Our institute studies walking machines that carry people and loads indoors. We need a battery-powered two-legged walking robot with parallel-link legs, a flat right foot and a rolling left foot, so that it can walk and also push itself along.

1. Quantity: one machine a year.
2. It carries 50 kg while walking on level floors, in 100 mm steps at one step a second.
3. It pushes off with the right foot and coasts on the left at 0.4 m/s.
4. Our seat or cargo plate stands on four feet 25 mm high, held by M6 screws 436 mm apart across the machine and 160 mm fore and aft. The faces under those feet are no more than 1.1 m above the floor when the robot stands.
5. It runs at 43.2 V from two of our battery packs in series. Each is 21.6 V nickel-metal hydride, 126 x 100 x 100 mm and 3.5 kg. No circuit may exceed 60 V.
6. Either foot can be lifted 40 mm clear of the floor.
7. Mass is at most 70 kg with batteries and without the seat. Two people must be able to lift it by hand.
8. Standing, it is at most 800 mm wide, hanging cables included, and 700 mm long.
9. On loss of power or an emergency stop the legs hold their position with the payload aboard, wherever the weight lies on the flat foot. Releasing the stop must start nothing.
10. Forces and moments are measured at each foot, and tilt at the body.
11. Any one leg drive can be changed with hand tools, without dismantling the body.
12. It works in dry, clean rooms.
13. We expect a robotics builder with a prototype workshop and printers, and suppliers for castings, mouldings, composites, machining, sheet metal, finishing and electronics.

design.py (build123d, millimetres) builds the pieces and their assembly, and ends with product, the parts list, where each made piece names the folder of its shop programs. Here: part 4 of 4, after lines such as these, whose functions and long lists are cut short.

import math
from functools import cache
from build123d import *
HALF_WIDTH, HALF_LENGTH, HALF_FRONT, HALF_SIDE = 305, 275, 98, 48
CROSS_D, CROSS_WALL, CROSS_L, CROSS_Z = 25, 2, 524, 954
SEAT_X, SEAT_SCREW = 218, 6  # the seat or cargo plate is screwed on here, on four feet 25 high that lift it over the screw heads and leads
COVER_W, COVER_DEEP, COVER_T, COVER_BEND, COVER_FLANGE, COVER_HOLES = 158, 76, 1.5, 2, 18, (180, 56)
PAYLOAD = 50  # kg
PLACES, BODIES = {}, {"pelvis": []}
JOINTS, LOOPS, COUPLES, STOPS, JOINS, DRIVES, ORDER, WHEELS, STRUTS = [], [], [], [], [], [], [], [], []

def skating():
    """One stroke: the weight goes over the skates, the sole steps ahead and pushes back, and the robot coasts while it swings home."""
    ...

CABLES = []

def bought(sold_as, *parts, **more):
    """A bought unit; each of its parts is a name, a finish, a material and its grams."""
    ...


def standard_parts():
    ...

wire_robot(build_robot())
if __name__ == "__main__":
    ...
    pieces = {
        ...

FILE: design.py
        **bought("reflective optical sensor 5 V, red light, range 1 to 5 mm", ("Home sensor", "black plastic", "plastic", 3)),
        **bought("six-axis force sensor 67 x 25", ("Force sensor", "#26324a anodised aluminium", "aluminium", 180)),
        **bought("inline skate chassis for four 80 mm wheels, with boot latch",
                 ("Skate frame", "#b9bab6 paint", "aluminium", 520), ("Skate latch", "black plastic", "plastic", 30), ("Skate lever", "black plastic", "plastic", 60)),
        **bought("inline skate wheel 80 x 24", ("Wheel hub", "#9b9a96 plastic", "plastic", 22), ("Wheel tyre", "#8f9085 plastic", "polyurethane", 60)),
        **bought("skate axle 8 mm with its screw and spacer", ("Skate axle", "blackened steel", "steel", 11), ("Axle screw", "blackened steel", "steel", 3), ("Wheel spacer", "aluminium", "aluminium", 1)),
        **bought("NiMH battery pack 21.6 V 7.3 Ah with 40 A fuse and thermal cut-out", ("Battery", "#2c63b8 plastic", "plastic", 3500)),
        **bought("DC servo driver 60 V, 10 A continuous, 20 A peak", ("Servo driver", "#1c2c55 anodised aluminium", "aluminium", 260)),
        **{name: entry for volts, watts in ((24, 150), (12, 50), (5, 50)) for name, entry in bought(f"isolated DC-DC converter 48 V to {volts} V {watts} W", (f"Converter {volts} V", "aluminium", "aluminium", 200)).items()},
        **bought("three-axis attitude sensor 12 V", ("Attitude sensor", "#1f4f8f paint", "aluminium", 400)),
        **bought("DC contactor 60 V 50 A, coil 24 V", ("Contactor", "black plastic", "plastic", 200)),
        **bought("processor card 850 MHz with network port and stack-through bus", ("Processor card", "green plastic", "FR4", 320)),
        **bought("analogue output card, 16 channels, 12 bit, with watchdog, relay outputs, 24 V inputs and stack-through bus", ("Output card", "green plastic", "FR4", 140)),
        **bought("counter card, 4 channels, 24 bit, with stack-through bus", ("Counter card", "green plastic", "FR4", 130)),
        **bought("force-sensor receiver card, 2 channels, with stack-through bus", ("Force receiver card", "green plastic", "FR4", 140)),
        **bought("latching emergency stop switch 24 V 5 A, 16 mm", ("Stop switch", "black plastic", "plastic", 20), ("Stop switch nut", "yellow plastic", "plastic", 2), ("Stop button", "red plastic", "plastic", 8)),
        **bought("start push button 12 mm, momentary, raised, 24 V 2 A", ("Start switch", "stainless steel", "stainless steel 304", 5.8), ("Start switch nut", "nickel", "brass", 1.1)),
        **bought("toggle circuit breaker and main switch 60 V 30 A", ("Breaker", "black plastic", "plastic", 45), ("Breaker nut", "steel", "steel", 3), ("Breaker lever", "steel", "steel", 3)),
        **bought("hexagon standoff M3 x 30, male and female", ("Standoff", "brass", "brass", 5)),
        **bought("tube saddle for 25 mm tube", ("Handle saddle", "black plastic", "plastic", 2)),
        **bought("wireless network adapter", ("Wireless adapter", "white plastic", "plastic", 40)),
        **bought("two-pole charging plug 15 A", ("Charging plug", "#3a3fa0 plastic", "plastic", 5)),
        **bought("in-line service plug 45 A", ("Service plug", "white plastic", "plastic", 20)),
        **bought("two-pole in-line plug and socket 15 A", ("Motor plug", "#2a6fd0 plastic", "plastic", 5)),
        **bought("in-line holder with a blade fuse 58 V 10 A", ("Fuse holder", "black plastic", "plastic", 8)),
        **bought("rubber edge trim for 10 mm plate, cut to length", ("Edge trim", "black rubber", "rubber", 12)),
        **bought("two-pole plug 3 A", ("Valve plug", "black plastic", "plastic", 1)),
        **bought("self-adhesive cable tie mount 20 x 20", ("Tie mount", "#d8d2b0 plastic", "plastic", 3)),
        **standard_parts(),
    }

    product = {
        "name": "Waseda WL-16R parallel-link biped with a roller foot",
        "yearly": 1,
        "pieces": pieces,
        "bodies": BODIES,
        "joins": JOINS,
        "joints": JOINTS,
        "stops": STOPS,
        "loops": LOOPS,
        "couples": COUPLES,
        "drives": DRIVES,
        "tools": [{"on": "Cross tube-1", "at": [0, 0, CROSS_Z + CROSS_D / 2], "payload_kg": PAYLOAD}],  # midway between the four threads of the seat
        "balances": True,
        # 43.2 V 30 A: two packs in series through the service plug, then the 30 A breaker and the contactor to the power board;
        #   a 58 V 10 A fuse and a red and a black lead from there to each of the 12 drivers (set to 6 A continuous, 11.5 A peak and
        #   11,000 rpm), and from each driver to its motor. A 10 A fuse behind the breaker feeds the four converters.
        # 24 V 6 A: a converter feeds the brake board. Its relay holds itself through the stop switch and the output card's watchdog
        #   contact, and feeds the contactor's coil and the 12 brakes (0.38 A each, a red and a blue lead), which a relay of the output
        #   card releases. Stop or watchdog drops it: the brakes close against a 20 V clamp, the contactor follows 0.1 s later, and an
        #   input tells the computer, which holds the struts until then and takes back its commands. Only the start button picks the
        #   relay up again, and only while the computer has the brakes set. A grey six-core lead links board and output card.
        # 5 V 10 A: a converter feeds the processor card, and the sensor board, which feeds 12 encoders (grey) and 12 home sensors (black)
        #   and passes their signals to the three counter cards.
        # +12 V and -12 V, 4 A each: two converters feed the processor card. The stack-through bus takes all three rails and the data to
        #   the other five cards; the computer feeds the attitude sensor, the wireless adapter and, from the receiver card, both force
        #   sensors. The output card sends each driver its command and enable.
        "cables": CABLES,
        "order": ORDER,
        "rolls": {"along": [0, -1, 0], "wheels": WHEELS},
        "carries": [{"on": ["Cross tube-1", "Cross tube-2"], "newtons": round(9.8 * PAYLOAD)}],
        "show": skating(),
        "spec": {"grams": 61000, "size": [2 * HALF_WIDTH, 2 * HALF_LENGTH + COVER_DEEP, None], "volts": 43.2, "mates": [["Cross plug-1", f"M{SEAT_SCREW}"]]},
    }
